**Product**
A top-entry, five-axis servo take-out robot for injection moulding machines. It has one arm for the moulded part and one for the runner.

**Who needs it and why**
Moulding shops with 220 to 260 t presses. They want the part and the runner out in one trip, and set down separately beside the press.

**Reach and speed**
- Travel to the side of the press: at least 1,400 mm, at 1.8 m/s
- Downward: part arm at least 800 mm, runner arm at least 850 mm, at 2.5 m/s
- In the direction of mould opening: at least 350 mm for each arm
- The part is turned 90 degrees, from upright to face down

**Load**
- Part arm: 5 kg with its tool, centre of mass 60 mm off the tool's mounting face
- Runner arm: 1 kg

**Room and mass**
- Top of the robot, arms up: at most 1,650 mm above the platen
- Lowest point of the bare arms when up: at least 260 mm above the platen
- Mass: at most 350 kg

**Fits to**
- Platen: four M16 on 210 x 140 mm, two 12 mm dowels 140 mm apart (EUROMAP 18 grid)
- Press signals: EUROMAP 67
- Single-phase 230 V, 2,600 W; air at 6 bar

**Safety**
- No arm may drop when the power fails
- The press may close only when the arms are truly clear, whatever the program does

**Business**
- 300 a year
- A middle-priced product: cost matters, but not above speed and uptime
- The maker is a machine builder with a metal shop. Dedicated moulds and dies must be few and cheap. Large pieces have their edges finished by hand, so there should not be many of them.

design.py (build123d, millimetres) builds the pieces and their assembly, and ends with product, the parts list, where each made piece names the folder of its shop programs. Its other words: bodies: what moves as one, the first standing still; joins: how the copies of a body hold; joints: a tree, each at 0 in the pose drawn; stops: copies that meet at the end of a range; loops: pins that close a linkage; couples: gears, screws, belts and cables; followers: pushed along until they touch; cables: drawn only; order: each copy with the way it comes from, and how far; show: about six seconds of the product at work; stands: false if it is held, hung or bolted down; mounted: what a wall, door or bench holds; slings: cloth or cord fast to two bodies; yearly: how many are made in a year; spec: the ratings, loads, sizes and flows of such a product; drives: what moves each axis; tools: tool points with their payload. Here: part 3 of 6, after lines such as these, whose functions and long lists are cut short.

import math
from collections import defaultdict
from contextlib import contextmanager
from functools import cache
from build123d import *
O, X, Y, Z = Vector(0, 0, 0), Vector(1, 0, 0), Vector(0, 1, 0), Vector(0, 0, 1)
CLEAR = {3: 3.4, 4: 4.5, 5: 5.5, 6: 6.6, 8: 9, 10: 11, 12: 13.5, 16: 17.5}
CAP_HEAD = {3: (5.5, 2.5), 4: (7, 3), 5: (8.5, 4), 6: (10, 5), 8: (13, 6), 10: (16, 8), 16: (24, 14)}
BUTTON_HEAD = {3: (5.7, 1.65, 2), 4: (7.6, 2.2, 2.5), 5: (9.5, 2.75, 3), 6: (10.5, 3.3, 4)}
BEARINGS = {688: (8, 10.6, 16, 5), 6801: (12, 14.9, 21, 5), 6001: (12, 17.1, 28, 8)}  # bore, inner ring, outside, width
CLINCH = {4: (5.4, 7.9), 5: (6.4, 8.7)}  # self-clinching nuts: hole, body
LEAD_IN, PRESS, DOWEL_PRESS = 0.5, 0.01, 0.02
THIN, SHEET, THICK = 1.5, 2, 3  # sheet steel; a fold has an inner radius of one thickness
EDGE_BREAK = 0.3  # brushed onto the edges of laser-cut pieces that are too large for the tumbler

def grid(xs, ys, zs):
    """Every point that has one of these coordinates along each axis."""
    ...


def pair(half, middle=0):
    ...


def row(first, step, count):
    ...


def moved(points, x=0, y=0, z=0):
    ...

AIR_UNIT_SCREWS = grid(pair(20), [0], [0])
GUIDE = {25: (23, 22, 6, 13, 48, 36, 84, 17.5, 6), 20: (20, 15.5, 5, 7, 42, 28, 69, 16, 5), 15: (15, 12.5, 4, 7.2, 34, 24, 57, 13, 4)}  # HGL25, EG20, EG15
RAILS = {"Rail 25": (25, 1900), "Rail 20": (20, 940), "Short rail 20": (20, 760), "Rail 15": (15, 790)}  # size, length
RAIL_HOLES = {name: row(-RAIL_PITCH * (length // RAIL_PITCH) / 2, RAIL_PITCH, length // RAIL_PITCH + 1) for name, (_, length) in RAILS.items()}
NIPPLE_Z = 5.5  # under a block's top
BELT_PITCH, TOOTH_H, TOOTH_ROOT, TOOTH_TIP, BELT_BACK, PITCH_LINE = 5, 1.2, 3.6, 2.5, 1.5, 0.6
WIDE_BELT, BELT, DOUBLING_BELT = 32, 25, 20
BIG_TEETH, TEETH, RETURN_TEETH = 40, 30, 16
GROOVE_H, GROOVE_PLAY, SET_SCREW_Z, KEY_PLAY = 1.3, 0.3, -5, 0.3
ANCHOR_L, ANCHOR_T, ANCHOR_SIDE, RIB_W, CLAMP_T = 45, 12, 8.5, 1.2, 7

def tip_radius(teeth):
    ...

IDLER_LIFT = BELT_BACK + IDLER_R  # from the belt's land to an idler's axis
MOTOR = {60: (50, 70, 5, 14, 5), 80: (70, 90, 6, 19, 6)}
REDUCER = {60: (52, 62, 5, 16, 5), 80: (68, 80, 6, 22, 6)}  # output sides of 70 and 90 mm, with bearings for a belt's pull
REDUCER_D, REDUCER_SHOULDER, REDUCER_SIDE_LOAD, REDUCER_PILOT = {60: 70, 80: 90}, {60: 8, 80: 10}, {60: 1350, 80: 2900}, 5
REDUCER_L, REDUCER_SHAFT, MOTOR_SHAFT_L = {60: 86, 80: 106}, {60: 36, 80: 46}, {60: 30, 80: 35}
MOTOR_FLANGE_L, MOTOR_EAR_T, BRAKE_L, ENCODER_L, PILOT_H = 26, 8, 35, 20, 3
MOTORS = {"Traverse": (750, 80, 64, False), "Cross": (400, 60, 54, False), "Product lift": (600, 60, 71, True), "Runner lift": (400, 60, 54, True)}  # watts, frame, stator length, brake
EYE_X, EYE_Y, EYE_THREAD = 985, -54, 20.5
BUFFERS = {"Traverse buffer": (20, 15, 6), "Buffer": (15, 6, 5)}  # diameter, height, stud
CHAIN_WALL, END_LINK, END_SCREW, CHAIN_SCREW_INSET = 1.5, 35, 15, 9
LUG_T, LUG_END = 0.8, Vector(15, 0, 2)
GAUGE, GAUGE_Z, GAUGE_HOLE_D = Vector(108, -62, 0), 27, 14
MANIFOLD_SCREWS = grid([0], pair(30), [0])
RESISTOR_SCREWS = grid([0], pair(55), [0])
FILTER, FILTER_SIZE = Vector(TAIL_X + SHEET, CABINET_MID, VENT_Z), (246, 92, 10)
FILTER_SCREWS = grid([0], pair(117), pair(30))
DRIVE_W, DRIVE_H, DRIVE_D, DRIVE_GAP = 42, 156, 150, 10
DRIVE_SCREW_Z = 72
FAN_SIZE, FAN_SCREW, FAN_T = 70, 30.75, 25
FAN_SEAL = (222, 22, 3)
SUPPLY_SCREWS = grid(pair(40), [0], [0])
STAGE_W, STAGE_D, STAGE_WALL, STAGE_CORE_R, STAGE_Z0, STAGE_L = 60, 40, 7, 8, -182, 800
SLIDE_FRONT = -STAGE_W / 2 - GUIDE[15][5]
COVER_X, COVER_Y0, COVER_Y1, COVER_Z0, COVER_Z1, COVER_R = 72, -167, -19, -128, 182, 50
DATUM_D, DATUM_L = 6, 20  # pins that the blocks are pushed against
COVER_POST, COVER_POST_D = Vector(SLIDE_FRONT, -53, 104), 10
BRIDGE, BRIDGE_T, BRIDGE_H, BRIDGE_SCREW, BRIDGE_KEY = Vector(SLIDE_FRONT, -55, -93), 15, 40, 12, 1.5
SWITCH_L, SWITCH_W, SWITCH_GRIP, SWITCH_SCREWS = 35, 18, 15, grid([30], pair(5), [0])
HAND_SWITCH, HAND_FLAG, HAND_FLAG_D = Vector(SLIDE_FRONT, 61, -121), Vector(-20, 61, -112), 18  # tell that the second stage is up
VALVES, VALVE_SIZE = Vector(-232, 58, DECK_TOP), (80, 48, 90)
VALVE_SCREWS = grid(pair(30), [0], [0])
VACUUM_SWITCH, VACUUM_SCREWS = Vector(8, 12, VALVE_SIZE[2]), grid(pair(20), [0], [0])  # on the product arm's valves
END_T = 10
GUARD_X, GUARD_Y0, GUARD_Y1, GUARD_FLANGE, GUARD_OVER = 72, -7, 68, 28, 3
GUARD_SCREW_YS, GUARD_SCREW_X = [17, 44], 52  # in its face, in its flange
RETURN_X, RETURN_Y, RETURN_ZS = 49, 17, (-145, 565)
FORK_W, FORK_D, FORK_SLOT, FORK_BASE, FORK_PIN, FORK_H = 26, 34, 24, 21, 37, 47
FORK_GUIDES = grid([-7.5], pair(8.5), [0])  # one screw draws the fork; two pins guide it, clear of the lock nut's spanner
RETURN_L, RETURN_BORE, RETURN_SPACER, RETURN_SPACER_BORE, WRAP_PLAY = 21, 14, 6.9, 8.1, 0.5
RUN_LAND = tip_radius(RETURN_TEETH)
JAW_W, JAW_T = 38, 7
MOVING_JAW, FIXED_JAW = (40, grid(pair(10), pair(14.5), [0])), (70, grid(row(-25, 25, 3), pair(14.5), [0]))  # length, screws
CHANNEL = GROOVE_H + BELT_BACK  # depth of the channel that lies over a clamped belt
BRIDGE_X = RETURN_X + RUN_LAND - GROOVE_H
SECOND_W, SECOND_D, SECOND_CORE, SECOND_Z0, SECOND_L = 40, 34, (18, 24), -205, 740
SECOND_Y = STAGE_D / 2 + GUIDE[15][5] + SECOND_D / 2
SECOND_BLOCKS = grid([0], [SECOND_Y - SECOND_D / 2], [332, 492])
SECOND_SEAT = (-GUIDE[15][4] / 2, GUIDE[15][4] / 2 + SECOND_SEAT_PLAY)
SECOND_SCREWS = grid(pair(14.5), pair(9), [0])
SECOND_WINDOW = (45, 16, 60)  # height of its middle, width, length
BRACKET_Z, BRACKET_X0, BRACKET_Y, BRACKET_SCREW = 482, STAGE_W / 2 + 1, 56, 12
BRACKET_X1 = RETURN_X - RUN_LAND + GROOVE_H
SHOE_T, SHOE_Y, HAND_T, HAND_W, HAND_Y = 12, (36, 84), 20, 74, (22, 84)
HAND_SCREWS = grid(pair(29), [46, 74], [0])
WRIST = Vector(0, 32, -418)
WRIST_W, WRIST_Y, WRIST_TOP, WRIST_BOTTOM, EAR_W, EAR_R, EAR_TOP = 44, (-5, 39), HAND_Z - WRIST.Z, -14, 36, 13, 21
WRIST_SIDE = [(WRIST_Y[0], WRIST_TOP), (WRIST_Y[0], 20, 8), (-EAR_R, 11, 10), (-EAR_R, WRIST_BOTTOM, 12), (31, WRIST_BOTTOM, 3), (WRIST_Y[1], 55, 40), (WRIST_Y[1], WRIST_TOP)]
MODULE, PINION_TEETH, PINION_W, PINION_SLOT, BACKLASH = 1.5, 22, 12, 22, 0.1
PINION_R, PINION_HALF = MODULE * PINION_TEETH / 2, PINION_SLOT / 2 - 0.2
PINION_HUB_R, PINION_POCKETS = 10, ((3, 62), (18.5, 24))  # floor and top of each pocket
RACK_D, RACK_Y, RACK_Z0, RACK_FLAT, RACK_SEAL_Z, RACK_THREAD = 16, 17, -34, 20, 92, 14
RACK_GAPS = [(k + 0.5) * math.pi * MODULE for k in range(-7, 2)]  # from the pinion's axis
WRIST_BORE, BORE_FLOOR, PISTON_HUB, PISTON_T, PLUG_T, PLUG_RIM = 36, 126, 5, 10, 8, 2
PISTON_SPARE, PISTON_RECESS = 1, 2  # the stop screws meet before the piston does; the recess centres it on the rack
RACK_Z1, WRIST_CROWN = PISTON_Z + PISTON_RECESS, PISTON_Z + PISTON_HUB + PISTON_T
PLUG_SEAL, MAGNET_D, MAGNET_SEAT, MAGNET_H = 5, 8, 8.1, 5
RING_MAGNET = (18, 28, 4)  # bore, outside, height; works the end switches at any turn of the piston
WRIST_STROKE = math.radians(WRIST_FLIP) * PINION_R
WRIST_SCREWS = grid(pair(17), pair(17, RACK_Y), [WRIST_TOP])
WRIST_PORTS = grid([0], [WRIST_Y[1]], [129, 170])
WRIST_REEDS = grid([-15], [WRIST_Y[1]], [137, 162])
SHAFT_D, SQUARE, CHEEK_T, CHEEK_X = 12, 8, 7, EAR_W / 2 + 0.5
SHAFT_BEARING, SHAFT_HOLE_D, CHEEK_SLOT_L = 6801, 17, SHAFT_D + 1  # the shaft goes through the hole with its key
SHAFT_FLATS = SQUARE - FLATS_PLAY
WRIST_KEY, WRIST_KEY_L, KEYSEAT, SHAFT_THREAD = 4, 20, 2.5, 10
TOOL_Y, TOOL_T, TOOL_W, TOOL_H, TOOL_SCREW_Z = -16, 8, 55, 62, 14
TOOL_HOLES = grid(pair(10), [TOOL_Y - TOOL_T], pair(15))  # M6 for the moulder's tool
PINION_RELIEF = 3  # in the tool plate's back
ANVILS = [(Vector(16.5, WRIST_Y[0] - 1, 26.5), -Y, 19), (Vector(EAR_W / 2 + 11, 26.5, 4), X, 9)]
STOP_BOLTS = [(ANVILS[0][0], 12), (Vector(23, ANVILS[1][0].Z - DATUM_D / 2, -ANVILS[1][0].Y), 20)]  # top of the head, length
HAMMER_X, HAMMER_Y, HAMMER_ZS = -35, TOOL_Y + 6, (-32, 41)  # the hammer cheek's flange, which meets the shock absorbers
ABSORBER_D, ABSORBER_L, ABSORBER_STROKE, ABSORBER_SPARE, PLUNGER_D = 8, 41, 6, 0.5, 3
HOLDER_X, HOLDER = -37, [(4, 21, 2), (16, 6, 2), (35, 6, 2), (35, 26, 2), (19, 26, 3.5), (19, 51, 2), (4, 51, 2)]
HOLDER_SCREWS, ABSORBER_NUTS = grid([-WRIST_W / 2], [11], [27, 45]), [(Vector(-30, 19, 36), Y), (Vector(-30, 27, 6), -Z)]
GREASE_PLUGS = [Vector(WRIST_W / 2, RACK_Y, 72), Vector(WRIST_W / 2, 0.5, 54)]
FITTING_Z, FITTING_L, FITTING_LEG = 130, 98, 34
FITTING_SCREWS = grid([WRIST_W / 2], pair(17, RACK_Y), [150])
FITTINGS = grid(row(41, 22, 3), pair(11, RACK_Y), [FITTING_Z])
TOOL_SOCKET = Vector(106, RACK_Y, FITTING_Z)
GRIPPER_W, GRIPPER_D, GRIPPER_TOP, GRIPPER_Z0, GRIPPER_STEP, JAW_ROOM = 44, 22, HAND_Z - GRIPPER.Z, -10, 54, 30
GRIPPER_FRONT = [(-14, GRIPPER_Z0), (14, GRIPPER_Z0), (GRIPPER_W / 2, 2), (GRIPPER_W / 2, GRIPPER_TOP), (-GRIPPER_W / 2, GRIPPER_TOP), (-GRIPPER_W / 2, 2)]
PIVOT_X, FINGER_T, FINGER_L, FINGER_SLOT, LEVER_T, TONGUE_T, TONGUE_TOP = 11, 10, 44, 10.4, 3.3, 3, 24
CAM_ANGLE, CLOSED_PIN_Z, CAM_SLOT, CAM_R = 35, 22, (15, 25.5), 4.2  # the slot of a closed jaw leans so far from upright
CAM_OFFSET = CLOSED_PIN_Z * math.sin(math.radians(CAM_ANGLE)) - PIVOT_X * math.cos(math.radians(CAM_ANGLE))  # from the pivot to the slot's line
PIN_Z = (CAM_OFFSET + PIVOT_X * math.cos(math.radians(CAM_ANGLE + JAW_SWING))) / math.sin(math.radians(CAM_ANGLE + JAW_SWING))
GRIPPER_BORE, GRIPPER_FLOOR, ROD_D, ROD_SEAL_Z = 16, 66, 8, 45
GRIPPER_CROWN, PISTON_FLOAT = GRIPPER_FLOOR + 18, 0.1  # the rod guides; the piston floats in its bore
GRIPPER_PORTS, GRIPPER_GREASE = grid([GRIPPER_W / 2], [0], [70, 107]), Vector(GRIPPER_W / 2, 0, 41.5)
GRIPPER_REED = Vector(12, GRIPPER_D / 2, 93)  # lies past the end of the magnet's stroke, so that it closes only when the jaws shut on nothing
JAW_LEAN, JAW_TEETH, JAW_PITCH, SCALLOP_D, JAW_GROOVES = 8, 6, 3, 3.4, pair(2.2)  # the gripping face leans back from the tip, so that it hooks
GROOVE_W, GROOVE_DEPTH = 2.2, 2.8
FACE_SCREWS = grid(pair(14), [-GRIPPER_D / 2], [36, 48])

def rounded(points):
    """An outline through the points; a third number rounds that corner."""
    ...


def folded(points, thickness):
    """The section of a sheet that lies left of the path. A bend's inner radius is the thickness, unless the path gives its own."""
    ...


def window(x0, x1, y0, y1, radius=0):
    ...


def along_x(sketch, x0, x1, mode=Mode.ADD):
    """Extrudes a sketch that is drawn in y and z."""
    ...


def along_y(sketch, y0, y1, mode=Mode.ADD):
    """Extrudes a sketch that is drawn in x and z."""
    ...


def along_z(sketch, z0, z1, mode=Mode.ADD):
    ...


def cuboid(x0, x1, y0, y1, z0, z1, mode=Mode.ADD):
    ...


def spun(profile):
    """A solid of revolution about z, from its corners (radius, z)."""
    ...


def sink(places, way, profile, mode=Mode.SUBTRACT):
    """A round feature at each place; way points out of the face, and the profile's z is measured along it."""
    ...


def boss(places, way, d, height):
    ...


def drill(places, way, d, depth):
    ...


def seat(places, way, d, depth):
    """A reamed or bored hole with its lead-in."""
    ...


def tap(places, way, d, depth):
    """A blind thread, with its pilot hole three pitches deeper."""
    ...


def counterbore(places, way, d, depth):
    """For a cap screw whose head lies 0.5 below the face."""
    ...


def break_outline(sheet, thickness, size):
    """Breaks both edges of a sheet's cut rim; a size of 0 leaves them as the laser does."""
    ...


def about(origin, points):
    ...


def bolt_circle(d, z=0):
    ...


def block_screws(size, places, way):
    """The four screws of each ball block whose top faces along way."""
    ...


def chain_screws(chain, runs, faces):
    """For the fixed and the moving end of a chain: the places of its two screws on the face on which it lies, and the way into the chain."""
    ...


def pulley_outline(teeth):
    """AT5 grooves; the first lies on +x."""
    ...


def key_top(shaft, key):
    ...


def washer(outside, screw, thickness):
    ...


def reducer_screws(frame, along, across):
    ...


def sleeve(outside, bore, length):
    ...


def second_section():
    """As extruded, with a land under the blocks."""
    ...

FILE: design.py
def make_arm_guard(edge_break=EDGE_BREAK):
    half, outside = STAGE_L / 2 + END_T + GUARD_OVER, GUARD_X + THIN
    with BuildPart() as guard:
        along_z(folded([(outside, GUARD_Y0), (outside, GUARD_Y1), (outside - GUARD_FLANGE, GUARD_Y1)], THIN), -half, half)
        break_outline(guard, THIN, edge_break)
        drill(grid([outside], GUARD_SCREW_YS, pair((STAGE_L + END_T) / 2)), X, CLEAR[4], THIN)
        drill(grid([GUARD_SCREW_X], [GUARD_Y1], pair((STAGE_L + END_T) / 2)), Y, CLEAR[4], THIN)
    return guard.part


def make_return_fork():
    with BuildPart() as fork:
        along_y(rounded([(-FORK_W / 2, 0), (FORK_W / 2, 0), (FORK_W / 2, FORK_H, 6), (-FORK_W / 2, FORK_H, 6)]), -FORK_D / 2, FORK_D / 2)
        cuboid(-FORK_W, FORK_W, -FORK_SLOT / 2, FORK_SLOT / 2, FORK_BASE, FORK_H, Mode.SUBTRACT)
        seat([Vector(0, FORK_D / 2, FORK_PIN)], Y, 8 - DOWEL_PRESS, FORK_D)
        drill([O], -Z, 5, FORK_BASE)
        seat(FORK_GUIDES, -Z, 6 - DOWEL_PRESS, FORK_BASE)
    return fork.part


def make_return_pulley():
    """Runs on two bearings 688. Cut from toothed bar."""
    with BuildPart() as pulley:
        along_z(rounded(pulley_outline(RETURN_TEETH)), -RETURN_L / 2, RETURN_L / 2)
        drill([Z * RETURN_L / 2], Z, RETURN_BORE, RETURN_L)
        seat([Z * RETURN_L / 2], Z, BEARINGS[688][2] - PRESS, RETURN_L / 2 + 5)
    return pulley.part


def make_return_spacer():
    return sleeve(10.5, RETURN_SPACER_BORE, RETURN_SPACER)


def run_jaw(length, screws, hole):
    """Grips one run of the doubling belt; z = 0 is the belt's land. Square ribs."""
    with BuildPart() as jaw:
        cuboid(-length / 2, length / 2, -JAW_W / 2, JAW_W / 2, -JAW_T - GROOVE_H, -GROOVE_H)
        with BuildSketch():
            with GridLocations(BELT_PITCH, 0, length // BELT_PITCH, 1):
                Rectangle(RIB_W, DOUBLING_BELT)
        extrude(amount=-GROOVE_H)
        drill(screws, Z, hole, JAW_T + GROOVE_H)
    return jaw.part


def make_fixed_jaw():
    """The belt's two ends meet on it, seven teeth each."""
    return run_jaw(*FIXED_JAW, 4)


def make_moving_jaw():
    return run_jaw(*MOVING_JAW, CLEAR[4])


def make_bridge_bar():
    length = BRIDGE_X - SLIDE_FRONT + 2 * BRIDGE_KEY
    with BuildPart() as bar:
        cuboid(0, length, -BRIDGE_T / 2, BRIDGE_T / 2, -BRIDGE_H / 2, BRIDGE_H / 2)
        tap(grid([0], [0], pair(BRIDGE_SCREW)), -X, 5, 14)
        tap(grid([length], [0], pair(BRIDGE_SCREW)), X, 5, 14)
    return bar.part


def belt_channel(x0, x1):
    cuboid(x0, x1, RETURN_Y - DOUBLING_BELT / 2 - 0.5, RETURN_Y + DOUBLING_BELT / 2 + 0.5, -FIXED_JAW[0], FIXED_JAW[0], Mode.SUBTRACT)


def run_screws(jaw, x, z=0):
    return [Vector(x, RETURN_Y + p.Y, z + p.X) for p in jaw[1]]


def make_bridge_plate():
    face, (near, far) = COVER_X - THIN, pair(JAW_W / 2 + 2, RETURN_Y)
    half = [(BRIDGE.Y - BRIDGE_T / 2 - 6, BRIDGE_H / 2), (near, BRIDGE_H / 2, 7), (near, FIXED_JAW[0] / 2), (far, FIXED_JAW[0] / 2)]
    with BuildPart() as plate:
        along_x(rounded(half + [(y, -z, *radius) for y, z, *radius in half[::-1]]), BRIDGE_X, face)
        cuboid(BRIDGE_X, BRIDGE_X + BRIDGE_KEY, *pair(BRIDGE_T / 2 + 0.025, BRIDGE.Y), -BRIDGE_H, BRIDGE_H, Mode.SUBTRACT)
        belt_channel(BRIDGE_X, BRIDGE_X + CHANNEL)
        counterbore(grid([face], [BRIDGE.Y], pair(BRIDGE_SCREW)), X, 5, face - BRIDGE_X)
        counterbore(run_screws(FIXED_JAW, face), X, 4, face - BRIDGE_X)
        drill([Vector(face, COVER_POST.Y, 0)], X, 5, face - BRIDGE_X)
    return plate.part


def make_belt_bracket():
    y0, y1 = RETURN_Y - JAW_W / 2, BRACKET_Y + 9
    with BuildPart() as bracket:
        along_z(rounded([(BRACKET_X0, y0), (BRACKET_X1, y0), (BRACKET_X1, y1), (SECOND_W / 2, y1), (SECOND_W / 2, BRACKET_Y - 9), (BRACKET_X0, BRACKET_Y - 9)]), *pair(MOVING_JAW[0] / 2))
        belt_channel(BRACKET_X1 - CHANNEL, BRACKET_X1)
        drill(run_screws(MOVING_JAW, BRACKET_X1), X, 4, BRACKET_X1 - BRACKET_X0)
        counterbore(grid([BRACKET_X1], [BRACKET_Y], pair(BRACKET_SCREW)), X, 6, BRACKET_X1 - SECOND_W / 2)
    return bracket.part


def make_second_stage():
    wall = (SECOND_W - SECOND_CORE[0]) / 2
    with BuildPart() as stage:
        extrude(second_section(), SECOND_L)
        cuboid(*SECOND_SEAT, -SECOND_D, -SECOND_D / 2, 0, SECOND_L, Mode.SUBTRACT)
        counterbore(moved(block_screws(15, SECOND_BLOCKS, Y), y=SECOND_D - SECOND_Y, z=-SECOND_Z0), Y, 4, SECOND_D)
        for side in (-1, 1):  # tapped on both sides, so that one piece serves both arms
            drill(grid([side * SECOND_W / 2], [BRACKET_Y - SECOND_Y], pair(BRACKET_SCREW, BRACKET_Z - SECOND_Z0)), X * side, 6, wall)
            drill([Vector(side * SECOND_W / 2, HAND_FLAG.Y - SECOND_Y, HAND_FLAG.Z - SECOND_Z0)], X * side, 5, wall)
        tap(SECOND_SCREWS, -Z, 5, 12)
        tap(moved(SECOND_SCREWS, z=SECOND_L), Z, 5, 12)
        with BuildSketch(Plane.XZ.offset(-SECOND_D / 2)):
            with Locations((0, SECOND_WINDOW[0])):
                SlotOverall(SECOND_WINDOW[2], SECOND_WINDOW[1], rotation=90)
        extrude(amount=SECOND_D / 2, mode=Mode.SUBTRACT)
    return stage.part


def make_arm_shoe():
    with BuildPart() as shoe:
        along_z(window(-HAND_W / 2, HAND_W / 2, *SHOE_Y, 4), 0, SHOE_T)
        counterbore(moved(SECOND_SCREWS, y=SECOND_Y), -Z, 5, SHOE_T)
        drill(HAND_SCREWS, -Z, 6, SHOE_T)
    return shoe.part


def make_hand_plate():
    with BuildPart() as plate:
        along_z(window(-HAND_W / 2, HAND_W / 2, *HAND_Y, 4), 0, HAND_T)
        counterbore(moved(WRIST_SCREWS, y=WRIST.Y, z=HAND_T - WRIST_TOP), Z, 5, HAND_T)
        counterbore(HAND_SCREWS, -Z, 6, HAND_T)
    return plate.part


# ================================================================ Wrist

def make_wrist_body():
    with BuildPart() as body:
        along_x(rounded(WRIST_SIDE), -WRIST_W / 2, WRIST_W / 2)
        for side in (-1, 1):
            cuboid(side * EAR_W / 2, side * WRIST_W, -50, 50, -50, EAR_TOP, Mode.SUBTRACT)
        for y, z in PINION_POCKETS:
            along_y(window(-PINION_SLOT / 2, PINION_SLOT / 2, -30, z, 5.5), -20, y, Mode.SUBTRACT)
        top = Vector(0, RACK_Y, WRIST_TOP)
        drill([top], Z, WRIST_BORE + 4, PLUG_RIM)
        seat([top - Z * PLUG_RIM], Z, WRIST_BORE, WRIST_TOP - PLUG_RIM - BORE_FLOOR)
        seat([Vector(0, RACK_Y, BORE_FLOOR)], Z, RACK_D, BORE_FLOOR + 20)
        drill([X * WRIST_W], X, SHAFT_HOLE_D, 2 * WRIST_W)
        for side in (-1, 1):
            seat([X * side * EAR_W / 2], X * side, BEARINGS[SHAFT_BEARING][2] - PRESS, BEARINGS[SHAFT_BEARING][3])
        tap(WRIST_SCREWS, Z, 5, 12)
        drill(WRIST_PORTS, Y, 5, 5)  # M5 air ports
        tap(FITTING_SCREWS, X, 4, 6)
        tap(WRIST_REEDS, Y, 3, 5)
        tap(HOLDER_SCREWS, -X, 4, 11.5)
        drill(GREASE_PLUGS, X, 4, WRIST_W / 2 - 2)
        for end, way, depth in ANVILS:
            seat([end - way * (DATUM_L - depth)], way, DATUM_D - DOWEL_PRESS, depth)
    return body.part


def seal_groove(radius, bore, z, cord):
    """Corners, from below, of the groove of an O-ring that the bore squeezes by a fifth."""
    floor, half = bore / 2 - 0.8 * cord, (1.35 if cord == 2 else 1)
    return [(radius, z - half), (floor, z - half), (floor, z + half), (radius, z + half)]


def make_wrist_piston():
    r, top = WRIST_BORE / 2 - 0.05, PISTON_HUB + PISTON_T
    with BuildPart() as piston:
        with BuildSketch(Plane.XZ):
            Polygon((0, 0), (12, 0), (12, PISTON_HUB), (r - LEAD_IN, PISTON_HUB), (r, PISTON_HUB + LEAD_IN), *seal_groove(r, WRIST_BORE, PISTON_HUB + PISTON_T / 2, 2), (r, top - LEAD_IN), (r - LEAD_IN, top), (0, top), align=None)
        revolve(axis=Axis.Z)
        counterbore([Z * top], Z, 6, top)
        seat([O], -Z, RACK_D, PISTON_RECESS)
        drill([Z * PISTON_RECESS], -Z, 10, 1.2)  # for the O-ring that seals the screw's hole
        drill([Z * top], Z, RING_MAGNET[1] + 0.1, RING_MAGNET[2])
    return piston.part


def plug(bore, cord, nose, nose_l):
    r = bore / 2 - 0.05
    with BuildPart() as cap:
        with BuildSketch(Plane.XZ):
            Polygon((0, -nose_l), (nose, -nose_l), (nose, -PLUG_T), (r - LEAD_IN, -PLUG_T), (r, LEAD_IN - PLUG_T), *seal_groove(r, bore, -PLUG_SEAL, cord), (r, -PLUG_RIM), (r + 1.8, -PLUG_RIM), (r + 1.8, 0), (0, 0), align=None)
        revolve(axis=Axis.Z)
    return cap.part


def make_wrist_plug():
    """Its nose keeps the piston's seal off the upper port."""
    return plug(WRIST_BORE, 2, 8, round(WRIST_TOP - WRIST_CROWN - WRIST_STROKE - PISTON_SPARE, 1))

def make_wrist_rack():
    r, line = RACK_D / 2 - 0.03, PINION_R - RACK_Y
    flank = math.tan(math.radians(20))
    with BuildPart() as rack:
        with BuildSketch(Plane.XZ):
            Polygon((0, RACK_Z0), (r - LEAD_IN, RACK_Z0), (r, RACK_Z0 + LEAD_IN), *seal_groove(r, RACK_D, RACK_SEAL_Z, 1.5), (r, RACK_Z1 - LEAD_IN), (r - LEAD_IN, RACK_Z1), (0, RACK_Z1), align=None)
        revolve(axis=Axis.Z)
        cuboid(-RACK_D, RACK_D, -RACK_D, line - MODULE, RACK_Z0, RACK_FLAT, Mode.SUBTRACT)
        half = (math.pi * MODULE + 2 * BACKLASH) / 4
        for z in RACK_GAPS:
            root, tip = half - 1.25 * MODULE * flank, half + MODULE * flank
            along_x(rounded([(line - MODULE, z - tip), (line + 1.25 * MODULE, z - root), (line + 1.25 * MODULE, z + root), (line - MODULE, z + tip)]), -RACK_D, RACK_D, Mode.SUBTRACT)
        tap([Z * RACK_Z1], Z, 6, RACK_THREAD)
    return rack.part


def gear_outline(teeth):
    """Involute teeth of 20 degrees; the first gap lies on +x."""
    pitch = MODULE * teeth / 2
    base, root, tip = pitch * math.cos(math.radians(20)), pitch - 1.25 * MODULE, pitch + MODULE
    involute = lambda r: math.tan(math.acos(base / r)) - math.acos(base / r)
    half = lambda r: math.pi / teeth / 2 - BACKLASH / pitch / 2 + involute(pitch) - involute(max(r, base))
    at = lambda r, a: (r * math.cos(a), r * math.sin(a))
    radii = [base + (tip - base) * k / 4 for k in range(5)]
    with BuildSketch() as gear:
        with BuildLine():
            for k in range(teeth):
                mid = 2 * math.pi * (k + 0.5) / teeth
                Line(at(root, mid - half(root)), at(base, mid - half(base)))
                Spline(*[at(r, mid - half(r)) for r in radii])
                ThreePointArc(at(tip, mid - half(tip)), at(tip, mid), at(tip, mid + half(tip)))
                Spline(*[at(r, mid + half(r)) for r in radii[::-1]])
                Line(at(base, mid + half(base)), at(root, mid + half(root)))
                ThreePointArc(at(root, mid + half(root)), at(root, mid + math.pi / teeth), at(root, mid + 2 * math.pi / teeth - half(root)))
        make_face()
    return gear.sketch


def pinion_hub(side):
    """Corners of one hub, from its end to the teeth; the bevel at its root keeps the quench from cracking it."""
    return [(PINION_HUB_R, side * PINION_HALF), (PINION_HUB_R, side * (PINION_W / 2 + 1)), (PINION_HUB_R + 1, side * PINION_W / 2)]


def make_wrist_pinion():
    half = PINION_HALF
    with BuildPart() as pinion:
        along_z(gear_outline(PINION_TEETH), -PINION_W / 2, PINION_W / 2)
        with BuildSketch(Plane.XZ):
            Polygon((0, -half), *pinion_hub(-1), *pinion_hub(1)[::-1], (0, half), align=None)
        revolve(axis=Axis.Z)
        seat([Z * half], Z, SHAFT_D + 2 * PRESS, 2 * half)
        cuboid(0, key_top(SHAFT_D, WRIST_KEY) + KEY_PLAY, -WRIST_KEY / 2, WRIST_KEY / 2, -half, half, Mode.SUBTRACT)  # DIN 6885
    return pinion.part


def make_wrist_shaft():
    end = CHEEK_X + CHEEK_T - 0.5
    with BuildPart() as shaft:
        Cylinder((SHAFT_D + PRESS) / 2, 2 * end)
        chamfer(shaft.edges().filter_by(GeomType.CIRCLE), LEAD_IN)
        for side in (-1, 1):  # two flats at each end carry the cheeks
            for flat in (-1, 1):
                cuboid(flat * SHAFT_FLATS / 2, flat * SHAFT_D, -SHAFT_D, SHAFT_D, side * CHEEK_X, side * end, Mode.SUBTRACT)
            tap([Z * side * end], Z * side, 4, SHAFT_THREAD)
        with BuildSketch(Plane.YZ.offset(SHAFT_D / 2)):
            SlotOverall(WRIST_KEY_L, WRIST_KEY, rotation=90)
        extrude(amount=KEYSEAT, both=True, mode=Mode.SUBTRACT)
    return shaft.part


def cheek_plate(foot):
    """foot: the corners of its side at the tool plate."""
    along_z(rounded([(11, -8, 6), (11, 8, 6), *foot]), -CHEEK_T / 2, CHEEK_T / 2)
    along_z(window(-SQUARE / 2, SQUARE / 2, *pair(CHEEK_SLOT_L / 2), 1.6), -CHEEK_T, CHEEK_T, Mode.SUBTRACT)


def make_wrist_cheek():
    with BuildPart() as cheek:
        cheek_plate([(TOOL_Y + 7, 21, 3), (TOOL_Y, 21), (TOOL_Y, -21), (TOOL_Y + 7, -21, 3)])
        tap(grid([TOOL_Y], pair(TOOL_SCREW_Z), [0]), -X, 4, 10)
    return cheek.part


def make_hammer_cheek():
    """The other cheek; the two ends of its flange meet the shock absorbers."""
    low, high = HAMMER_ZS
    with BuildPart() as cheek:
        cheek_plate([(HAMMER_Y, 21, 5), (HAMMER_Y, high), (TOOL_Y, high), (TOOL_Y, low), (HAMMER_Y, low), (HAMMER_Y, -21, 5)])
        cuboid(TOOL_Y, HAMMER_Y, low, high, HAMMER_X + CHEEK_X + CHEEK_T / 2, 0)
        tap(grid([TOOL_Y], pair(TOOL_SCREW_Z), [0]), -X, 4, 10)
    return cheek.part


def make_absorber_holder():
    with BuildPart() as holder:
        along_x(rounded(HOLDER), HOLDER_X, -WRIST_W / 2)
        drill(HOLDER_SCREWS, X, CLEAR[4], -HOLDER_X)
        for point, way in ABSORBER_NUTS:
            drill([point], way, ABSORBER_D, 20.5)  # M8 x 1
    return holder.part


def make_cheek_washer():
    return washer(14, 4, 2)


def make_tool_plate():
    with BuildPart() as plate:
        along_y(window(-TOOL_W / 2, TOOL_W / 2, -TOOL_H / 2, TOOL_H / 2, 3), TOOL_Y - TOOL_T, TOOL_Y)
        drill(TOOL_HOLES, -Y, 6, TOOL_T)
        drill([Vector(head.X, TOOL_Y, head.Z) for head, _ in STOP_BOLTS], Y, 5, TOOL_T)
        along_y(window(*pair(PINION_W / 2 + 1), -10.5, 10.5, 3.2), TOOL_Y - PINION_RELIEF, TOOL_Y, Mode.SUBTRACT)
        seat([Y * (TOOL_Y - TOOL_T)], -Y, 12, TOOL_T)  # centres the tool
        counterbore(grid(pair(CHEEK_X + CHEEK_T / 2), [TOOL_Y - TOOL_T], pair(TOOL_SCREW_Z)), -Y, 4, TOOL_T)
    return plate.part


def make_fitting_bracket():
    x = WRIST_W / 2
    with BuildPart() as bracket:
        along_y(folded([(x, FITTING_Z + FITTING_LEG), (x, FITTING_Z), (x + FITTING_L, FITTING_Z)], SHEET), *WRIST_Y)
        drill(FITTING_SCREWS, -X, CLEAR[4], SHEET)
        drill(FITTINGS + [TOOL_SOCKET], -Z, 12.2, SHEET)
    return bracket.part


# ================================================================ Runner gripper

def make_gripper_body():
    back = GRIPPER_D / 2
    with BuildPart() as body:
        along_y(rounded(GRIPPER_FRONT), -back, back)
        cuboid(-GRIPPER_W, GRIPPER_W, -back, -FINGER_SLOT / 2, GRIPPER_Z0, GRIPPER_STEP, Mode.SUBTRACT)
        cuboid(-GRIPPER_W, GRIPPER_W, -back, FINGER_SLOT / 2, GRIPPER_Z0, JAW_ROOM, Mode.SUBTRACT)
        top = Z * GRIPPER_TOP
        drill([top], Z, GRIPPER_BORE + 4, PLUG_RIM)
        seat([top - Z * PLUG_RIM], Z, GRIPPER_BORE, GRIPPER_TOP - PLUG_RIM - GRIPPER_FLOOR)
        seat([Z * GRIPPER_FLOOR], Z, ROD_D, GRIPPER_FLOOR - JAW_ROOM)
        tap(grid(pair(WRIST_SCREWS[-1].X), [0], [GRIPPER_TOP]), Z, 5, 12)
        drill(GRIPPER_PORTS, X, 5, GRIPPER_W / 2 - GRIPPER_BORE / 2 + 1)  # M5 air ports
        tap([GRIPPER_GREASE], X, 4, 7.5)
        drill([GRIPPER_GREASE], X, 2, GRIPPER_W / 2)  # to the rod's guide, under its seal
        tap([GRIPPER_REED], Y, 3, 5)
        drill(grid(pair(PIVOT_X), [back], [0]), Y, 4 - DOWEL_PRESS, back)
        drill(moved(FACE_SCREWS, y=GRIPPER_D), Y, 3, GRIPPER_D)
    return body.part


def make_gripper_face():
    with BuildPart() as face:
        along_y(rounded([*GRIPPER_FRONT[:3], (GRIPPER_W / 2, GRIPPER_STEP - 0.2), (-GRIPPER_W / 2, GRIPPER_STEP - 0.2), GRIPPER_FRONT[-1]]), -GRIPPER_D / 2, -FINGER_SLOT / 2)
        drill(grid(pair(PIVOT_X), [-GRIPPER_D / 2], [0]), -Y, 4.05, GRIPPER_D)
        counterbore(FACE_SCREWS, -Y, 3, GRIPPER_D)
    return face.part


def gripper_piston_outline():
    r, rod, tip, top = GRIPPER_BORE / 2 - PISTON_FLOAT, ROD_D / 2 - 0.03, round(PIN_Z - 5), GRIPPER_CROWN
    return [(rod - LEAD_IN, tip), (rod, tip + LEAD_IN), *seal_groove(rod, ROD_D, ROD_SEAL_Z, 1.5), (rod, GRIPPER_FLOOR), (6, GRIPPER_FLOOR), (6, top - 10), (r - LEAD_IN, top - 10), (r, top - 10 + LEAD_IN),
            *seal_groove(r, GRIPPER_BORE, top - 5, 1.5), (r, top - LEAD_IN), (r - LEAD_IN, top)]


def make_gripper_piston():
    outline, top = gripper_piston_outline(), GRIPPER_CROWN
    with BuildPart() as piston:
        with BuildSketch(Plane.XZ):
            Polygon((0, outline[0][1]), *outline, (0, top), align=None)
        revolve(axis=Axis.Z)
        for side in (-1, 1):
            cuboid(-ROD_D, ROD_D, side * TONGUE_T / 2, side * ROD_D, 0, TONGUE_TOP, Mode.SUBTRACT)
        drill([Vector(0, ROD_D, PIN_Z)], Y, 3 - DOWEL_PRESS, 2 * ROD_D)
        drill([Z * top], Z, MAGNET_SEAT, MAGNET_H)  # for the magnet that tells an empty grip
    return piston.part


def make_gripper_plug():
    return plug(GRIPPER_BORE, 1.5, 5, PLUG_T + 2)


def make_gripper_jaw():
    """Drawn closed, about its pivot; its tip lies at x = -PIVOT_X. Scallops that meet leave sharp teeth, and two grooves cross them."""
    tip, face = Vector(-PIVOT_X, 0, -FINGER_L), Z.rotate(Axis.Y, JAW_LEAN)
    rise = math.sqrt(SCALLOP_D ** 2 - (JAW_PITCH + 0.05) ** 2) / 2
    with BuildPart() as jaw:
        along_y(rounded([(-5.5, 6, 4), (6, 6, 5), (6, -8, 8), (1, -30, 8), (-4, -FINGER_L, 2), (-PIVOT_X, -FINGER_L), tuple(tip + face * 20)[::2], (-5.5, -13, 5)]), -FINGER_T / 2, FINGER_T / 2)
        with BuildSketch(Plane.XZ.offset(-FINGER_T / 2)):
            with Locations(Rot(0, 0, 90 + CAM_ANGLE)):
                add(rounded([(0, 4.5), (11, CAM_R - CAM_OFFSET), (CAM_SLOT[1], CAM_R - CAM_OFFSET), (CAM_SLOT[1], -CAM_R - CAM_OFFSET), (9, -CAM_R - CAM_OFFSET, 8), (0, -5)]))
                with Locations((CAM_SLOT[1], -CAM_OFFSET)):
                    Circle(CAM_R)
                with Locations((sum(CAM_SLOT) / 2, -CAM_OFFSET)):
                    SlotCenterToCenter(CAM_SLOT[1] - CAM_SLOT[0], 3.1, mode=Mode.SUBTRACT)
        extrude(amount=LEVER_T)
        drill([tip + face * at + face.cross(Y) * rise + Y * FINGER_T for at in row(JAW_PITCH / 2 + 0.5, JAW_PITCH, JAW_TEETH)], Y, SCALLOP_D, 2 * FINGER_T)
        for y in JAW_GROOVES:
            cuboid(-PIVOT_X - 1, GROOVE_DEPTH - PIVOT_X, *pair(GROOVE_W / 2, y), -FINGER_L, -20, Mode.SUBTRACT)
        drill([Y * FINGER_T], Y, 4.05, 2 * FINGER_T)
    return jaw.part


# ================================================================ Standard parts

def hex_socket(z, key, depth):
    with BuildSketch(Plane.XY.offset(z)) as socket:
        RegularPolygon(key / 2, 6, major_radius=False)
    extrude(socket.sketch, -depth, mode=Mode.SUBTRACT)


@cache
def make_screw(standard, d, length):
    """Cap screw ISO 4762, button head ISO 7380, countersunk screw ISO 10642, hexagon bolt ISO 4017 or set screw ISO 4026."""
    lead = min(0.12 * d, 0.6)
    shank = [(0, -length), (d / 2 - lead, -length), (d / 2, lead - length), (d / 2, 0)]
    with BuildPart() as screw:
        if standard == "ISO4762":
            head, key = CAP_HEAD[d]
            add(spun([*shank, (head / 2, 0), (head / 2, 0.9 * d), (head / 2 - 0.09 * d, d), (0, d)]))
            hex_socket(d, key, 0.55 * d)
        elif standard == "ISO7380":
            head, height, key = BUTTON_HEAD[d]
            add(spun([*shank, (head / 2, 0), (head / 2, 0.15 * height), (0.43 * head, 0.5 * height), (0.22 * head, height), (0, height)]))
            hex_socket(height, key, 0.6 * height)
        elif standard == "ISO4017":
            add(spun([*shank, (0, 0)]))
            with BuildSketch():
                RegularPolygon(0.8 * d, 6, major_radius=False)
            extrude(amount=0.7 * d)
        elif standard == "ISO10642":
            add(spun([*shank[:3], (d / 2, -0.62 * d), (1.12 * d, 0), (0, 0)]))
            hex_socket(0, 0.6 * d, 0.4 * d)
        else:
            add(spun([*shank, (0, 0)]))
            hex_socket(0, d / 2, d)
    return screw.part


def make_ring(bore, outside, length):
    with BuildPart() as part:
        add(spun([(bore / 2, 0), (outside / 2, 0), (outside / 2, length), (bore / 2, length)]))
    return part.part


def make_bearing_ring(size, side):
    bore, split, outside, width = BEARINGS[size]
    return make_ring(bore, split, width) if side == "inner" else make_ring(split + 0.1, outside, width)


def make_nut(d, flats, height):
    with BuildPart() as nut:
        with BuildSketch():
            RegularPolygon(flats / 2, 6, major_radius=False)
            Circle(d / 2, mode=Mode.SUBTRACT)
        extrude(amount=height)
    return nut.part


def make_dowel(d, length):
    with BuildPart() as pin:
        add(spun([(0, 0), (0.4 * d, 0), (d / 2, 0.1 * d), (d / 2, length - 0.1 * d), (0.4 * d, length), (0, length)]))
    return pin.part


def make_o_ring(bore, cord):
    with BuildPart() as seal:
        Torus((bore + cord) / 2, cord / 2)
    return seal.part


def make_clinch_nut(d):
    shank, body = CLINCH[d]
    with BuildPart() as nut:
        add(spun([(d / 2, -0.9), (shank / 2, -0.9), (shank / 2, 0), (body / 2, 0), (body / 2, 2), (d / 2, 2)]))
    return nut.part


def make_stud():
    with BuildPart() as stud:
        add(spun([(0, 0), (2.5, 0), (2.5, 11.4), (1.9, 12), (0, 12)]))
    return stud.part


def make_earth_lug():
    """Ring terminal DIN 46234, M5; the wire leaves along x."""
    with BuildPart() as lug:
        Cylinder(5, LUG_T, align=(Align.CENTER, Align.CENTER, Align.MIN))
        cuboid(0, 10, -1.5, 1.5, 0, LUG_T)
        boss([LUG_END], -X, 2 * LUG_END.Z, 8)
        drill([O], -Z, 5.3, LUG_T)
    return lug.part


def make_magnet():
    with BuildPart() as magnet:
        Cylinder(MAGNET_D / 2, MAGNET_H, align=(Align.CENTER, Align.CENTER, Align.MIN))
    return magnet.part


def make_key():
    with BuildPart() as key:
        with BuildSketch(Plane.YZ.offset(SHAFT_D / 2 - KEYSEAT)):
            SlotOverall(WRIST_KEY_L, WRIST_KEY, rotation=90)
        extrude(amount=WRIST_KEY)
    return key.part


def make_eye_bolt():
    """DIN 580, M12."""
    with BuildPart() as eye:
        with Locations(Location((0, 0, 26.5), (90, 0, 0))):
            Torus(21, 6)
        add(spun([(0, -EYE_THREAD), (5.3, -EYE_THREAD), (6, 0.7 - EYE_THREAD), (6, 0), (15, 0), (15, 6), (9.5, 11), (0, 11)]))
    return eye.part


def make_absorber_case():
    """Oil damper with a return spring, M8 x 1; z = 0 is its face."""
    with BuildPart() as case:
        add(spun([(PLUNGER_D / 2 + 0.02, 0), (ABSORBER_D / 2, 0), (ABSORBER_D / 2, -ABSORBER_L), (0, -ABSORBER_L), (0, -12 - ABSORBER_STROKE), (2.5, -12 - ABSORBER_STROKE), (2.5, -8), (PLUNGER_D / 2 + 0.02, -8)]))
        cuboid(-0.5, 0.5, -ABSORBER_D, ABSORBER_D, -ABSORBER_L, 1.5 - ABSORBER_L, Mode.SUBTRACT)
    return case.part


def make_absorber_plunger():
    """z = 0 is its tip."""
    neck = -8 - ABSORBER_STROKE
    with BuildPart() as plunger:
        add(spun([(0, 0), (0.4, 0), (PLUNGER_D / 2, -0.6), (PLUNGER_D / 2, neck), (2.48, neck), (2.48, neck - 4), (0, neck - 4)]))
    return plunger.part


def make_buffer(name):
    d, height, stud = BUFFERS[name]
    with BuildPart() as buffer:
        add(spun([(0, -6), (stud / 2, -6), (stud / 2, 0), (d / 2, 0), (d / 2, height - 1.5), (d / 2 - 1.5, height), (0, height)]))
    return buffer.part


# ================================================================ Guides, belts and chains, as bought

def rail_section(size, play):
    width, height = GUIDE[size][:2]
    side = [(width / 2 + play, -play), (width / 2 + play, 0.3 * height + play), (width / 2 - 2 + play, 0.45 * height + play), (width / 2 - 2 + play, 0.65 * height - play), (width / 2 + play, 0.8 * height - play), (width / 2 + play, height + play)]
    return rounded(side + [(-y, z) for y, z in side[::-1]])


def make_rail(name):
    size, length = RAILS[name]
    _, height, screw, grip = GUIDE[size][:4]
    with BuildPart() as rail:
        along_x(rail_section(size, 0), -length / 2, length / 2)
        head = CAP_HEAD[screw][0] / 2 + 0.4
        sink(grid(RAIL_HOLES[name], [0], [0]), Z, [(head, height), (head, grip), (CLEAR[screw] / 2, grip), (CLEAR[screw] / 2, 0)])
    return rail.part


def block_thread(size):
    return {25: 9, 20: 7.5, 15: 6}[size]


def make_block(size):
    """z = 0 is its top face. Steel body, end caps with wipers, grease nipple."""
    _, rail_h, _, _, width, height, length, _, screw = GUIDE[size]
    with BuildPart() as block:
        cuboid(-0.35 * length, 0.35 * length, -width / 2, width / 2, 0.25 * rail_h - height, 0)
        cuboid(-length / 2, length / 2, 0.5 - width / 2, width / 2 - 0.5, 0.25 * rail_h - height, -0.8)
        along_x(Pos(0, -height) * rail_section(size, 0.05), -length, length, Mode.SUBTRACT)
        boss([Vector(length / 2, 0, -NIPPLE_Z)], X, 5, 6)
        drill(block_screws(size, [O], Z), Z, screw, block_thread(size))
    return block.part


def tooth(x, land=0, way=-1):
    return [(x - TOOTH_ROOT / 2, land), (x - TOOTH_TIP / 2, land + way * TOOTH_H), (x + TOOTH_TIP / 2, land + way * TOOTH_H), (x + TOOTH_ROOT / 2, land)]


def make_open_belt(span, width):
    """The straight run between two anchors that stand span apart."""
    teeth = [p for x in range(BELT_PITCH, span, BELT_PITCH) for p in tooth(x)]
    with BuildPart() as belt:
        along_y(rounded([(2, 0), *teeth, (span - 2, 0), (span - 2, BELT_BACK), (2, BELT_BACK)]), -width / 2, width / 2)
    return belt.part


def wrap_of(teeth, depth, idler_xs):
    """About a pulley whose belt's land lies depth below it: the idlers' axes, and the angles at which the belt meets and leaves the pulley."""
    idlers, reach = [Vector(x, IDLER_LIFT - depth) for x in idler_xs], tip_radius(teeth) + IDLER_LIFT
    first, last = [math.degrees(math.atan2(c.Y, c.X) - side * math.acos(reach / c.length)) % 360 for c, side in zip(idlers, (1, -1))]
    return idlers, first, last - 360 * (last > first)


def wrap_line(teeth, depth, idler_xs, out):
    """The belt's way from the foot of one idler over the pulley to the foot of the other, at out from its land."""
    idlers, first, last = wrap_of(teeth, depth, idler_xs)
    at = lambda centre, radius, angle: centre + X.rotate(Axis.Z, angle) * radius
    r, tip = IDLER_LIFT - out, tip_radius(teeth) + out
    arcs = [(idlers[0], r, -90, first - 180), (O, tip, first, last), (idlers[1], r, last + 180, 270)]
    edges = [Edge.make_three_point_arc(at(c, radius, a), at(c, radius, (a + b) / 2), at(c, radius, b)) for c, radius, a, b in arcs]
    return Wire([edges[0], Edge.make_line(edges[0] @ 1, edges[1] @ 0), edges[1], Edge.make_line(edges[1] @ 1, edges[2] @ 0), edges[2]])


def make_belt_loop(teeth, width, depth, idler_xs):
    """The moving part of an open belt: its wrap under two idlers and over the pulley, which travels with the drive."""
    tip, floor = tip_radius(teeth), BELT_BACK - depth + 0.02
    _, first, last = wrap_of(teeth, depth, idler_xs)
    land, back = (wrap_line(teeth, depth, idler_xs, out) for out in (0, BELT_BACK))
    ends = [Edge.make_line((x, -depth), (x, BELT_BACK - depth)) for x in idler_xs]
    grooves = [90 + 360 * k / teeth for k in range(-teeth, teeth) if last < 90 + 360 * k / teeth < first]
    with BuildPart() as loop:
        with BuildSketch():
            add(Face(Wire([*land.edges(), *back.edges(), *ends])))
            add(window(-500, 500, floor - 5, floor), mode=Mode.SUBTRACT)
            for x in idler_xs:
                add(window(x - 4, x + 4, floor, floor + 1), mode=Mode.SUBTRACT)
            add(window(idler_xs[0] + 6.5, idler_xs[1] - 6.5, floor, floor + 0.6))
            with Locations(*[Rot(0, 0, a - 90) for a in grooves]):
                add(rounded([(-TOOTH_ROOT / 2, tip + 0.5), *tooth(0, tip), (TOOTH_ROOT / 2, tip + 0.5)]))
        extrude(amount=width / 2, both=True)
    return loop.part


def make_doubling_belt():
    """An open belt round the two return pulleys, whose ends meet under the fixed jaw; the origin is on the lower pulley's axis."""
    span = RETURN_ZS[1] - RETURN_ZS[0]
    first = round(BRIDGE.Z - RETURN_ZS[0]) % BELT_PITCH + 2 * BELT_PITCH
    run = [(land, z) for at in range(first, span - BELT_PITCH, BELT_PITCH) for z, land in tooth(at, RUN_LAND)]
    with BuildPart() as belt:
        with BuildSketch(Plane.XZ):
            with Locations((0, span / 2)):
                SlotCenterToCenter(span + 2 * WRAP_PLAY, 2 * (RUN_LAND + BELT_BACK), rotation=90)
            with Locations((0, -WRAP_PLAY), (0, span + WRAP_PLAY)):
                Circle(RUN_LAND, mode=Mode.SUBTRACT)
            outline = [(RUN_LAND, -WRAP_PLAY), *run, (RUN_LAND, span + WRAP_PLAY)]
            add(rounded(outline + [(-x, z) for x, z in outline[::-1]]), mode=Mode.SUBTRACT)
        extrude(amount=DOUBLING_BELT / 2, both=True)
    return belt.part


def make_chain(chain, runs, faces):
    """A cable chain whose loop is centred on the origin and whose runs point to -x; the fixed run is the lower."""
    height, width, radius, pitch = chain
    arc = math.pi * radius
    length = runs[0] + arc + runs[1]
    links = round((length - 2 * END_LINK) / pitch)
    step = (length - 2 * END_LINK) / links

    def station(s):
        turn = min(max(s - runs[0], 0), arc) / radius
        return Rot(0, 0, math.degrees(turn)) * Pos(s - runs[0] - turn * radius, -radius)

    def band(half):
        return [Pos(-length / 2, 0) * SlotCenterToCenter(length, 2 * r, mode=Mode.PRIVATE) for r in (radius + half, radius - half)]

    joints = [station(END_LINK + k * step) for k in range(links + 1)]
    with BuildSketch() as cheek:
        outer, inner = band(height / 2)
        add(outer)
        add(inner, mode=Mode.SUBTRACT)
        add(window(-2 * length, -runs[0], -2 * radius, 0), mode=Mode.SUBTRACT)
        add(window(-2 * length, -runs[1], 0, 2 * radius), mode=Mode.SUBTRACT)
        with Locations(*joints):
            add(rounded([(-0.12 * pitch, height / 2 + 1), (0, 0.22 * height), (0.12 * pitch, height / 2 + 1)]), mode=Mode.SUBTRACT)
            add(window(-0.6, 0.6, -height / 2 - 1, -0.22 * height), mode=Mode.SUBTRACT)
            add(Circle(0.11 * height, mode=Mode.PRIVATE), mode=Mode.SUBTRACT)
    with BuildSketch() as bars:
        with Locations(*[station(END_LINK + (k + 0.5) * step) for k in range(links)]):
            add(window(-0.33 * pitch, 0.33 * pitch, 0.4 - height / 2, 0.4 + CHAIN_WALL - height / 2))
            add(window(-0.24 * pitch, 0.24 * pitch, height / 2 - CHAIN_WALL - 0.6, height / 2 - 0.6))
        for run, side, face in zip(runs, (-1, 1), faces):
            level = radius + face * height / 2
            add(window(-run, END_LINK - 6 - run, side * level, side * (level - face * CHAIN_WALL)))
    with BuildPart() as links_:
        along_y(bars.sketch, CHAIN_WALL - width / 2, width / 2 - CHAIN_WALL)
        along_y(cheek.sketch, -width / 2, CHAIN_WALL - width / 2)
        along_y(cheek.sketch, width / 2 - CHAIN_WALL, width / 2)
        for places, way in chain_screws(chain, runs, faces):
            drill(places, -way, CLEAR[4], CHAIN_WALL)
    return links_.part


# ================================================================ Motors and reducers, as bought

def motor_section(frame):
    """A square frame whose corners are relieved for the fixing screws."""
    a, b = frame / 2, MOTOR[frame][1] / 8 ** 0.5 - CAP_HEAD[MOTOR[frame][2]][0] / 2 - 1.5
    quarter = [(a, -b + 2), (a, b - 2), (a - 2, b), (b, b), (b, a - 2)]
    return rounded([tuple(Vector(p).rotate(Axis.Z, 90 * k))[:2] for k in range(4) for p in quarter])


def make_motor_flange(motor):
    """IEC-style face: pilot and four holes on the bolt circle. The shaft points to +z."""
    frame = MOTORS[motor][1]
    pilot, circle, screw, shaft, _ = MOTOR[frame]
    with BuildPart() as flange:
        along_z(motor_section(frame), -MOTOR_FLANGE_L, 0)
        along_z(window(-frame / 2, frame / 2, -frame / 2, frame / 2, 4), -MOTOR_EAR_T, 0)
        boss([O], Z, pilot - 0.02, PILOT_H)
        drill([Z * PILOT_H], Z, shaft + 0.1, MOTOR_FLANGE_L + PILOT_H)
        drill(bolt_circle(circle), Z, CLEAR[screw], MOTOR_EAR_T)
    return flange.part


def motor_plugs(motor):
    """Where the power and the encoder cable leave a motor; both plugs stand on its +y side."""
    _, frame, length, braked = MOTORS[motor]
    end = -MOTOR_FLANGE_L - length
    return Vector(0, frame / 2 + 12, end + 16), Vector(0, frame / 2 + 7, end - BRAKE_L * braked - ENCODER_L / 2)


def make_stator(motor):
    _, frame, length, _ = MOTORS[motor]
    end = -MOTOR_FLANGE_L - length
    with BuildPart() as stator:
        along_z(motor_section(frame), end, -MOTOR_FLANGE_L)
        drill([Z * -MOTOR_FLANGE_L], Z, 0.55 * frame + 1, length - 8)
        drill([Z * end], -Z, 10.1, 8)
        along_x(window(frame / 2 - 4, frame / 2 + 12, end + 4, end + 28, 3), -12, 12)  # plug for power and brake
    return stator.part


def make_brake(motor):
    _, frame, length, _ = MOTORS[motor]
    start = -MOTOR_FLANGE_L - length
    with BuildPart() as brake:
        along_z(motor_section(frame), start - BRAKE_L, start)
        drill([Z * start], Z, 10.1, BRAKE_L)
        drill([Z * start], Z, 42, 5)
    return brake.part


def make_encoder(motor):
    _, frame, length, braked = MOTORS[motor]
    start = -MOTOR_FLANGE_L - length - BRAKE_L * braked
    with BuildPart() as encoder:
        along_z(window(6 - frame / 2, frame / 2 - 6, 6 - frame / 2, frame / 2 - 6, frame / 4 + 2), start - ENCODER_L, start)
        drill([Z * start], Z, 34, ENCODER_L - 4)
        along_x(window(frame / 2 - 9, frame / 2 + 7, start - ENCODER_L + 2, start - 2, 3), -9, 9)  # encoder plug
    return encoder.part


def make_rotor(motor):
    """Keyed shaft, magnet stack, brake disc and code disc."""
    _, frame, length, braked = MOTORS[motor]
    shaft, key = MOTOR[frame][3:]
    front, end = -MOTOR_FLANGE_L - 0.2, -MOTOR_FLANGE_L - length
    tip, tail = MOTOR_SHAFT_L[frame], end - BRAKE_L * braked
    disc = [(5, end - 4), (20, end - 4), (20, end - 1), (5, end - 1)] * braked
    with BuildPart() as rotor:
        add(spun([(0, tail - 9), (15, tail - 9), (15, tail - 7), (5, tail - 7), *disc, (5, end + 8.2), (0.275 * frame, end + 8.2), (0.275 * frame, front), (shaft / 2, front),
                  (shaft / 2, tip - 1), (shaft / 2 - 1, tip), (0, tip)]))
        cuboid(0, key_top(shaft, key), -key / 2, key / 2, 8, tip - 2)
    return rotor.part


def make_reducer_case(frame):
    """z = 0 is its output face; the motor bolts to its square back."""
    pilot, _, screw, shaft, _ = REDUCER[frame]
    length, hub = REDUCER_L[frame], MOTOR_SHAFT_L[frame]
    with BuildPart() as case:
        along_z(window(-frame / 2, frame / 2, -frame / 2, frame / 2, 4), -length, 38 - length)
        boss([O], -Z, REDUCER_D[frame], length - 38)
        boss([O], Z, pilot - 0.02, REDUCER_PILOT)
        drill([Z * REDUCER_PILOT], Z, shaft + 0.1, length - 10)
        drill([Z * REDUCER_PILOT], Z, shaft + 8.1, REDUCER_PILOT + 16)
        drill([Z * -16], Z, frame - 14, length - hub - 28)
        drill([Z * (4.8 - length)], -Z, 36, hub + 1.2)
        drill([Z * -length], -Z, 28, 5)
        drill([Z * -length], -Z, MOTOR[frame][0], PILOT_H + 1)
        drill(reducer_screws(frame, X, Y), Z, screw, 12)
        drill(bolt_circle(MOTOR[frame][1], -length), -Z, MOTOR[frame][2], 14)
    return case.part


def make_reducer_output(frame):
    """Keyed shaft and planet carrier."""
    shaft, key = REDUCER[frame][3:]
    tip, shoulder, back = REDUCER_SHAFT[frame], REDUCER_SHOULDER[frame], MOTOR_SHAFT_L[frame] + 12.2 - REDUCER_L[frame]
    with BuildPart() as output:
        add(spun([(6.2, back), (frame / 2 - 8, back), (frame / 2 - 8, -16.2), (shaft / 2 + 4, -16.2), (shaft / 2 + 4, shoulder), (shaft / 2, shoulder),
                  (shaft / 2, tip - 1), (shaft / 2 - 1, tip), (0, tip), (0, back + 12), (6.2, back + 12)]))
        cuboid(0, key_top(shaft, key), -key / 2, key / 2, shoulder + 1, tip - 2)
    return output.part


def make_reducer_input(frame):
    """Keyed hub and sun wheel."""
    shaft, key = MOTOR[frame][3:]
    back, neck = -REDUCER_L[frame], REDUCER[frame][3] / 2
    floor = back + MOTOR_SHAFT_L[frame] + 1
    with BuildPart() as hub:
        add(spun([(shaft / 2, back + 5), (17, back + 5), (17, floor + 4.8), (neck, floor + 4.8), (neck, floor + 11), (6, floor + 11), (6, floor + 23), (0, floor + 23), (0, floor), (shaft / 2, floor)]))
        cuboid(0, key_top(shaft, key) + KEY_PLAY, -key / 2, key / 2, back, floor, Mode.SUBTRACT)
    return hub.part


# ================================================================ Electrics and pneumatics, as bought unless they stand outside

DRIVE_PLUGS = {"mains": 52, "motor": 26, "encoder": 0, "stop": -26, "bus": -52}  # heights on a drive's front; stop: control supply, quick stop, two channels of safe torque off


def make_servo_drive():
    """Back plate at x = 0, heat sink fins along one side, five plugs in front."""
    body_h = DRIVE_SCREW_Z - 6
    with BuildPart() as drive:
        cuboid(0, 3, -DRIVE_W / 2, DRIVE_W / 2, -DRIVE_H / 2, DRIVE_H / 2)
        cuboid(3, DRIVE_D, -DRIVE_W / 2, DRIVE_W / 2, -body_h, body_h)
        for x in row(8, 10, 12):
            cuboid(x, x + 7, DRIVE_W / 2 - 14, DRIVE_W, -body_h, body_h, Mode.SUBTRACT)
        for z in DRIVE_PLUGS.values():
            cuboid(DRIVE_D, DRIVE_D + 14, -13, 13, z - 11, z + 11)
        drill(grid([0], [0], pair(DRIVE_SCREW_Z)), -X, CLEAR[4], 3)
    return drive.part


def make_power_supply():
    with BuildPart() as supply:
        cuboid(-52, 52, -15, 15, 0, 82)
        cuboid(-64, -52, -13, 13, 8, 74)
        drill(SUPPLY_SCREWS, -Z, 3, 6)
    return supply.part


def make_fan():
    with BuildPart() as fan:
        along_z(window(-FAN_SIZE / 2, FAN_SIZE / 2, -FAN_SIZE / 2, FAN_SIZE / 2, 4), 0, FAN_T)
        drill([Z * FAN_T], Z, FAN_SIZE - 4, FAN_T)
        boss([O], Z, 30, 22)
        with Locations((0, 0, 12)), PolarLocations(23.5, 7), Locations(Rot(35, 0, 0)):
            Box(20, 18, 1.2)
        drill(grid(pair(FAN_SCREW), pair(FAN_SCREW), [FAN_T]), Z, 4, FAN_T)
    return fan.part


def make_fan_seal():
    """Closes the nose's slots below the fans."""
    with BuildPart() as seal:
        Box(*FAN_SEAL, align=(Align.CENTER, Align.MAX, Align.MIN))
    return seal.part


def make_air_filter():
    """A frame with a washable mat; x = 0 lies on the wall."""
    length, height, depth = FILTER_SIZE
    with BuildPart() as frame:
        along_x(window(*pair(length / 2), *pair(height / 2), 4), 0, depth)
        for x0, x1 in ((0, 1), (depth - 2, depth)):
            along_x(window(*pair(length / 2 - 12), *pair(height / 2 - 6), 3), x0, x1, Mode.SUBTRACT)
        drill(FILTER_SCREWS, -X, 4, depth)
    return frame.part


def make_brake_resistor():
    with BuildPart() as resistor:
        cuboid(-20, 20, -62, 62, 0, 2)
        cuboid(-20, 20, -47, 47, 0, 20)
        drill(RESISTOR_SCREWS, -Z, CLEAR[4], 2)
    return resistor.part


def make_air_manifold():
    with BuildPart() as manifold:
        cuboid(-11, 11, -36, 36, 0, 5)
        cuboid(-11, 11, -21, 21, 0, 30)
        boss(grid([0], [-15, 0, 15], [30]), Z, 11, 10)
        drill(MANIFOLD_SCREWS, -Z, CLEAR[4], 5)
    return manifold.part


def make_valve_block():
    """Four slices 10 wide between two end plates: three valves and the vacuum ejector. On top lies the bus node, with the sensors' inputs."""
    length, width, height = VALVE_SIZE
    with BuildPart() as valves:
        cuboid(*pair(length / 2), *pair(width / 2), 0, height)
        for x in row(-20, 10, 5):
            cuboid(*pair(0.4, x), width / 2 - 1, width / 2, 0, 60, Mode.SUBTRACT)
        cuboid(*pair(length / 2), width / 2 - 1, width / 2, 60, 61, Mode.SUBTRACT)
        drill(VALVE_SCREWS, -Z, 4, 10)
        drill(about(VACUUM_SWITCH, VACUUM_SCREWS), Z, 3, 8)
    return valves.part


def make_vacuum_switch():
    """Sits on the ejector's port."""
    with BuildPart() as switch:
        cuboid(-24, 24, -6, 6, 0, 4)
        cuboid(-15, 15, -6, 6, 0, 24)
        cuboid(-11, 11, 5.5, 6, 10, 20, Mode.SUBTRACT)
        drill(VACUUM_SCREWS, -Z, CLEAR[3], 4)
    return switch.part


def make_air_unit():
    """Filter and regulator with its gauge, G1/4; y = 0 is its bracket's face."""
    with BuildPart() as unit:
        cuboid(-27, 27, 0, 3, -9, 9)
        cuboid(-13, 13, 0, 12, -9, 9)
        cuboid(-14, 14, 12, 52, -20, 20)
        boss([Vector(0, 32, 20)], Z, 26, 34)
        boss([Vector(0, 32, -20)], -Z, 28, 66)
        boss([Vector(0, 52, 0)], Y, 28, 16)
        for side in (-1, 1):
            boss([Vector(14 * side, 32, 0)], X * side, 14, 16)
        drill(AIR_UNIT_SCREWS, -Y, CLEAR[5], 3)
    return unit.part


def make_pressure_switch():
    with BuildPart() as switch:
        along_y(window(-16, 16, 9, 45, 3), -22, 0)
        along_y(window(-12, 12, 17, 28, 1), -22, -21, Mode.SUBTRACT)  # display
        along_y(window(-12, 12, 31, 42, 1), -22, -21.6, Mode.SUBTRACT)
        boss(grid([-8, 0, 8], [-22], [13]), -Y, 5, 1)  # keys
        boss([Vector(0, -11, 45)], Z, 10, 8)
        drill(grid(pair(10), [0], [GAUGE_Z]), Y, 3, 6)
    return switch.part

def make_proximity_switch():
    """It senses at the end x = 0: through that face, or through the top, by its type."""
    with BuildPart() as switch:
        cuboid(0, SWITCH_L, -SWITCH_W / 2, SWITCH_W / 2, 0, SWITCH_W)
        drill(SWITCH_SCREWS, -Z, CLEAR[3], SWITCH_W)
        drill(moved(SWITCH_SCREWS, z=SWITCH_W), Z, 6, SWITCH_W - SWITCH_GRIP)
    return switch.part


def make_grommet(hole, wall):
    """z = 0 is the near face of the sheet."""
    r, lip = hole / 2, 1.5
    with BuildPart() as grommet:
        add(spun([(r - lip, -wall - lip), (r + 0.5, -wall - lip), (r + 1, -wall), (r, -wall), (r, 0), (r + lip, 0), (r + 1, lip), (r - lip, lip)]))
    return grommet.part


def make_edging(size, wall):
    """Rubber edge profile round a slot; z = 0 is the near face of the sheet."""
    length, width, radius = size
    lip = 1.5
    with BuildPart() as edging:
        for over, z0, z1, mode in ((lip, 0, lip, Mode.ADD), (0, -wall, 0, Mode.ADD), (0.7, -wall - lip, -wall, Mode.ADD), (-lip, -wall - lip, lip, Mode.SUBTRACT)):
            along_z(window(*pair(length / 2 + over), *pair(width / 2 + over), radius + over), z0, z1, mode)
    return edging.part
